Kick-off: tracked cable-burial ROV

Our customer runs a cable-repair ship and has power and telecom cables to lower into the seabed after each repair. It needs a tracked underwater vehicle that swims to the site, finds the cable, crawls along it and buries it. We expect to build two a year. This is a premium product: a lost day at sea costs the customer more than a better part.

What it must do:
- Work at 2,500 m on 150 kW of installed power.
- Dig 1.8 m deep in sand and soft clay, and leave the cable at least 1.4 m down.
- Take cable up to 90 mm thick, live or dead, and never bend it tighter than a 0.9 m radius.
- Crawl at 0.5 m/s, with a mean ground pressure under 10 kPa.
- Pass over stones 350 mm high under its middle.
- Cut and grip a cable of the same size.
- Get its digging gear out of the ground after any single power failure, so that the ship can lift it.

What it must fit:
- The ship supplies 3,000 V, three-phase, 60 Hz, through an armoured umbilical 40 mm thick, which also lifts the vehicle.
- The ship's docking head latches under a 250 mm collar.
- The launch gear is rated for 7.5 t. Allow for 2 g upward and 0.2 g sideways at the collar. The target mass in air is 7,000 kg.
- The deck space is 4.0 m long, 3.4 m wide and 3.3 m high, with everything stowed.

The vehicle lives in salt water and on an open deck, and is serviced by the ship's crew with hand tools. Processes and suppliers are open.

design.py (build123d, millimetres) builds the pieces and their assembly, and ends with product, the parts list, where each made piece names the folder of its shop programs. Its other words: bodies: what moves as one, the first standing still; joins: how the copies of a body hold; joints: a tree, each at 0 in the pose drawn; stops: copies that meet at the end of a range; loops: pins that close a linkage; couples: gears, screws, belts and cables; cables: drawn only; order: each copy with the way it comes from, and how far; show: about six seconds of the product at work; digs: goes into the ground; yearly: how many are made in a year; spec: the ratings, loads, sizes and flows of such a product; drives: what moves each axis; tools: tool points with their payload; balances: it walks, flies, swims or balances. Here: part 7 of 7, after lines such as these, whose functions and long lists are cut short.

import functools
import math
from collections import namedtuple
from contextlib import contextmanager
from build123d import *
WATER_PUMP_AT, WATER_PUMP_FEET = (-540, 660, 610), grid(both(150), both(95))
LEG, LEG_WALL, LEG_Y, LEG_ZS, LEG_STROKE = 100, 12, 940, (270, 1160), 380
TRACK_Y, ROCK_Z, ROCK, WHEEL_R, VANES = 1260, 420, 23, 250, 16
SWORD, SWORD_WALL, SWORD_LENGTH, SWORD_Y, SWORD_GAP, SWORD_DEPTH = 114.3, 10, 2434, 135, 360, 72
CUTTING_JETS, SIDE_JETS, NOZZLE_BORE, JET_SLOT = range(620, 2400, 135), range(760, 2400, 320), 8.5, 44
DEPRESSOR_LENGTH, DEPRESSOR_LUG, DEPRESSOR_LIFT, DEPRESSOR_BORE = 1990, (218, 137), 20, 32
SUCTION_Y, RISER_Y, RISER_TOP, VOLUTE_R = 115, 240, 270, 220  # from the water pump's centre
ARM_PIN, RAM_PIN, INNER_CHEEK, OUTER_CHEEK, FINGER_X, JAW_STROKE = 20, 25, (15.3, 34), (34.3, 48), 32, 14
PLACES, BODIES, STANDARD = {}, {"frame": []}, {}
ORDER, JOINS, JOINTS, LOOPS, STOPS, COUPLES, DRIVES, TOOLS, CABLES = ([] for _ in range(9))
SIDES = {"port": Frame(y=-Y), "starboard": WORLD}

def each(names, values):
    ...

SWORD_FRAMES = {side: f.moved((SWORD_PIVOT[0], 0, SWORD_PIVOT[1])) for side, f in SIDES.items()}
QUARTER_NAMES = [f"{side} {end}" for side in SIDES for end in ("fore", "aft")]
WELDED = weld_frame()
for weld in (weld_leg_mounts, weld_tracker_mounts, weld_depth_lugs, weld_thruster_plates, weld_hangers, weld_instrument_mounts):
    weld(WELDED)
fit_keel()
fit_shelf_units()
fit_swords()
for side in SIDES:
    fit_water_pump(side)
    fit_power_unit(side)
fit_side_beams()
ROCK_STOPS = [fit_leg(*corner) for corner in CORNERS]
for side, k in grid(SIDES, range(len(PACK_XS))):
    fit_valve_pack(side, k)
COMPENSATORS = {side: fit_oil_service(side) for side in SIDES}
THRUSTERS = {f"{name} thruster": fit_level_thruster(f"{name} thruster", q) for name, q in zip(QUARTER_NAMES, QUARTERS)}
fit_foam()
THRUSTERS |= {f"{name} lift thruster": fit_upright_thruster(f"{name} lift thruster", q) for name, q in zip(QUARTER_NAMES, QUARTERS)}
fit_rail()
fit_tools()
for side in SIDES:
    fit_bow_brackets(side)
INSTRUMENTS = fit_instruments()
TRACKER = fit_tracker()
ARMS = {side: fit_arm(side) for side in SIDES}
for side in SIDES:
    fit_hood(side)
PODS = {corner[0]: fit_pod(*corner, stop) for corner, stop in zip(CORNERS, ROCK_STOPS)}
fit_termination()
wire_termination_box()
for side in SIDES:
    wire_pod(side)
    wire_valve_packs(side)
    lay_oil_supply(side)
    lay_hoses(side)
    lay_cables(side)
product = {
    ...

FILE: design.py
    # Supply rails
    #   3,000 V, 3 phase, 2 x 19 A   ship, "umbilical", "cores", termination box, "port motor" and "starboard motor": the two 75 kW power units.
    #                                Breakers and an insulation monitor are on the ship; the earth core ends on the box, and runs on in each of its cables
    #   3,000 V, 1 phase, 2.7 A      termination box, "transformer": the 8 kVA transformer
    #   120 V, 2 x 15 A              transformer, "pod supply": in each pod a power supply and six dimmers for the twelve 150 W lamps
    #   24 V, 2 x 25 A               power supplies: card stack 3 A, gyro 2 A, cameras 0.5 A, sonars 2 A, pan-tilts 2 A, and a 15 A fuse for the valve bus (10.4 A with every valve on)
    #   207 bar, 2 x 190 L/min       oil pump, 230 bar relief valve, "pressure", filter, "pack supply", "control supply" and "water pump feed"; back by each "return", "relief", reservoir and "suction"
    #   case drains, under 2 bar     each thruster and track motor by the third hose of its wrap and its "drain", and the water pump's motor by "water pump drain", to the drain manifold
    #                                and "drain main" (15 L/min at most); the oil pump by "pump drain" (10 L/min), which also cools it when it stands at pressure; both to the reservoir
    #                                Each side's oil is shared. Jetting on tracks: water pump 159, tracks 9, sword cylinders 10. Swimming: four thrusters 221 at full speed, which no
    #                                heading asks of all four. The controller keeps the sum under 190, and the priority valve slows the water pump before the pressure falls
    #   0.5 bar over the sea         compensators: the valve packs and pump controls by "case oil", the motors and their bell housings by "bell oil", the transformer and the termination box
    # Drives, on each side. Every valve has 0.4 A coils on its pack's driver board (1.2 A switches, 5 A fuse), reached from the pod by "valve bus 1" to "4"
    # A board's channels 0 to 5 regulate the coil current from 0 to 0.4 A (PWM with dither, and a shunt each); 6 to 11 only switch. A valve's channel is its station
    #   valve pack 1   tracker cylinder by "fold"; "cutter" or "gripper"; the seven arm functions by "arm" and its branches
    #   valve pack 2   track motors by "fore track" and "aft track"; leg cylinders by "fore leg" and "aft leg"; "sword depth", "spacing" and "depressor"
    #                  Tracks (4.4 L/min at 22 rpm) and sword depth have proportional valves, on channels 0, 2 and 5; the flow regulators of the others are set to their speeds: legs 4.7, tracker 2.7, spacing 1.5
    #   valve pack 3   proportional valves of the four thrusters, on channels 0 to 3, by "thruster" and "lift thruster"
    #   pump control   pilots the water pump's flow valve by "water pump pilot", and the oil pump's pressure by "pump stroke"; its coils hang on channels 4 and 5 of pack 3
    #   pan-tilts   relay outputs of the card stack, by "bow harness", junction bottle and "pan-tilt"; the rotator by spare cores of the stern lamps' lead and "rotator"
    # Brakes: closed centres, lock valves or counterbalance valves hold each cylinder and track, and worms the pan-tilts, with no power
    # Sensors: cameras, sonar and profilers to the card stack by their leads, junction bottle and "bow harness"; each pod has its own stack
    #   stroke transducers of legs, sword depth, spacing and depressor by the leads in their hoses' wrap to the loop inputs of pack 2; the tracker's and "oil level" to those of pack 1
    #   search coils by "coil trunk" and tone sensors by "tone sensor" to the tracker cards; gyro and depth sensor to the starboard stack, "pod link" to the port one, "fibre" to the ship
    # Stop: the button on the ship opens the 3,000 V contactors, so that both pumps stop; without telemetry the boards let every valve spring to centre
    "cables": CABLES,
    "order": ORDER,
    "balances": True,  # it swims
    "digs": [name for side in SIDES for name in BODIES[f"{side} sword"]] + BODIES["depressor"],
    "show": [
        {"light": True, "seconds": 0.2},
        {"move": {"tracker": 75, **each(QUARTER_NAMES, {"leg": LEG_STROKE, "rock": -ROCK, "thruster": 720, "lift thruster": 720}), **each(SIDES, {"power unit": 720})}, "seconds": 2},
        {"move": {"sword depth": 50, "bow tilt": 30, "rotator": 40, **each(QUARTER_NAMES, {"track": 60}), **each(SIDES, {"sword spacing": 80, "water pump": 720, "tilt": 35, "shoulder": 45, "elbow": 95})}, "seconds": 2},
        {"move": {"sword depth": 70, "depressor": DEPRESSOR_LIFT, "bow pan": 25, **each(QUARTER_NAMES, {"track": 120}), **each(SIDES, {"water pump": 1440, "pan": 25, "azimuth": 12, "forearm roll": 60, "wrist bend": 35, "wrist roll": 120, "jaw": JAW_STROKE})}, "seconds": 1.8},
    ],
    "spec": {"grams": 7000000, "size": [None, 2900, None], "volts": 3000, "watts": 150000, "ip": 68,
             "flows": [{"of": "water", "bar": 8.6, "bore": 8, "in": SIDES["port"].point(Vector(WATER_PUMP_AT) + (0, RISER_Y, RISER_TOP - 10)),
                        "out": SWORD_FRAMES["port"].point((CUTTING_JETS[0], SWORD_Y, -SWORD / 2))}]},
}
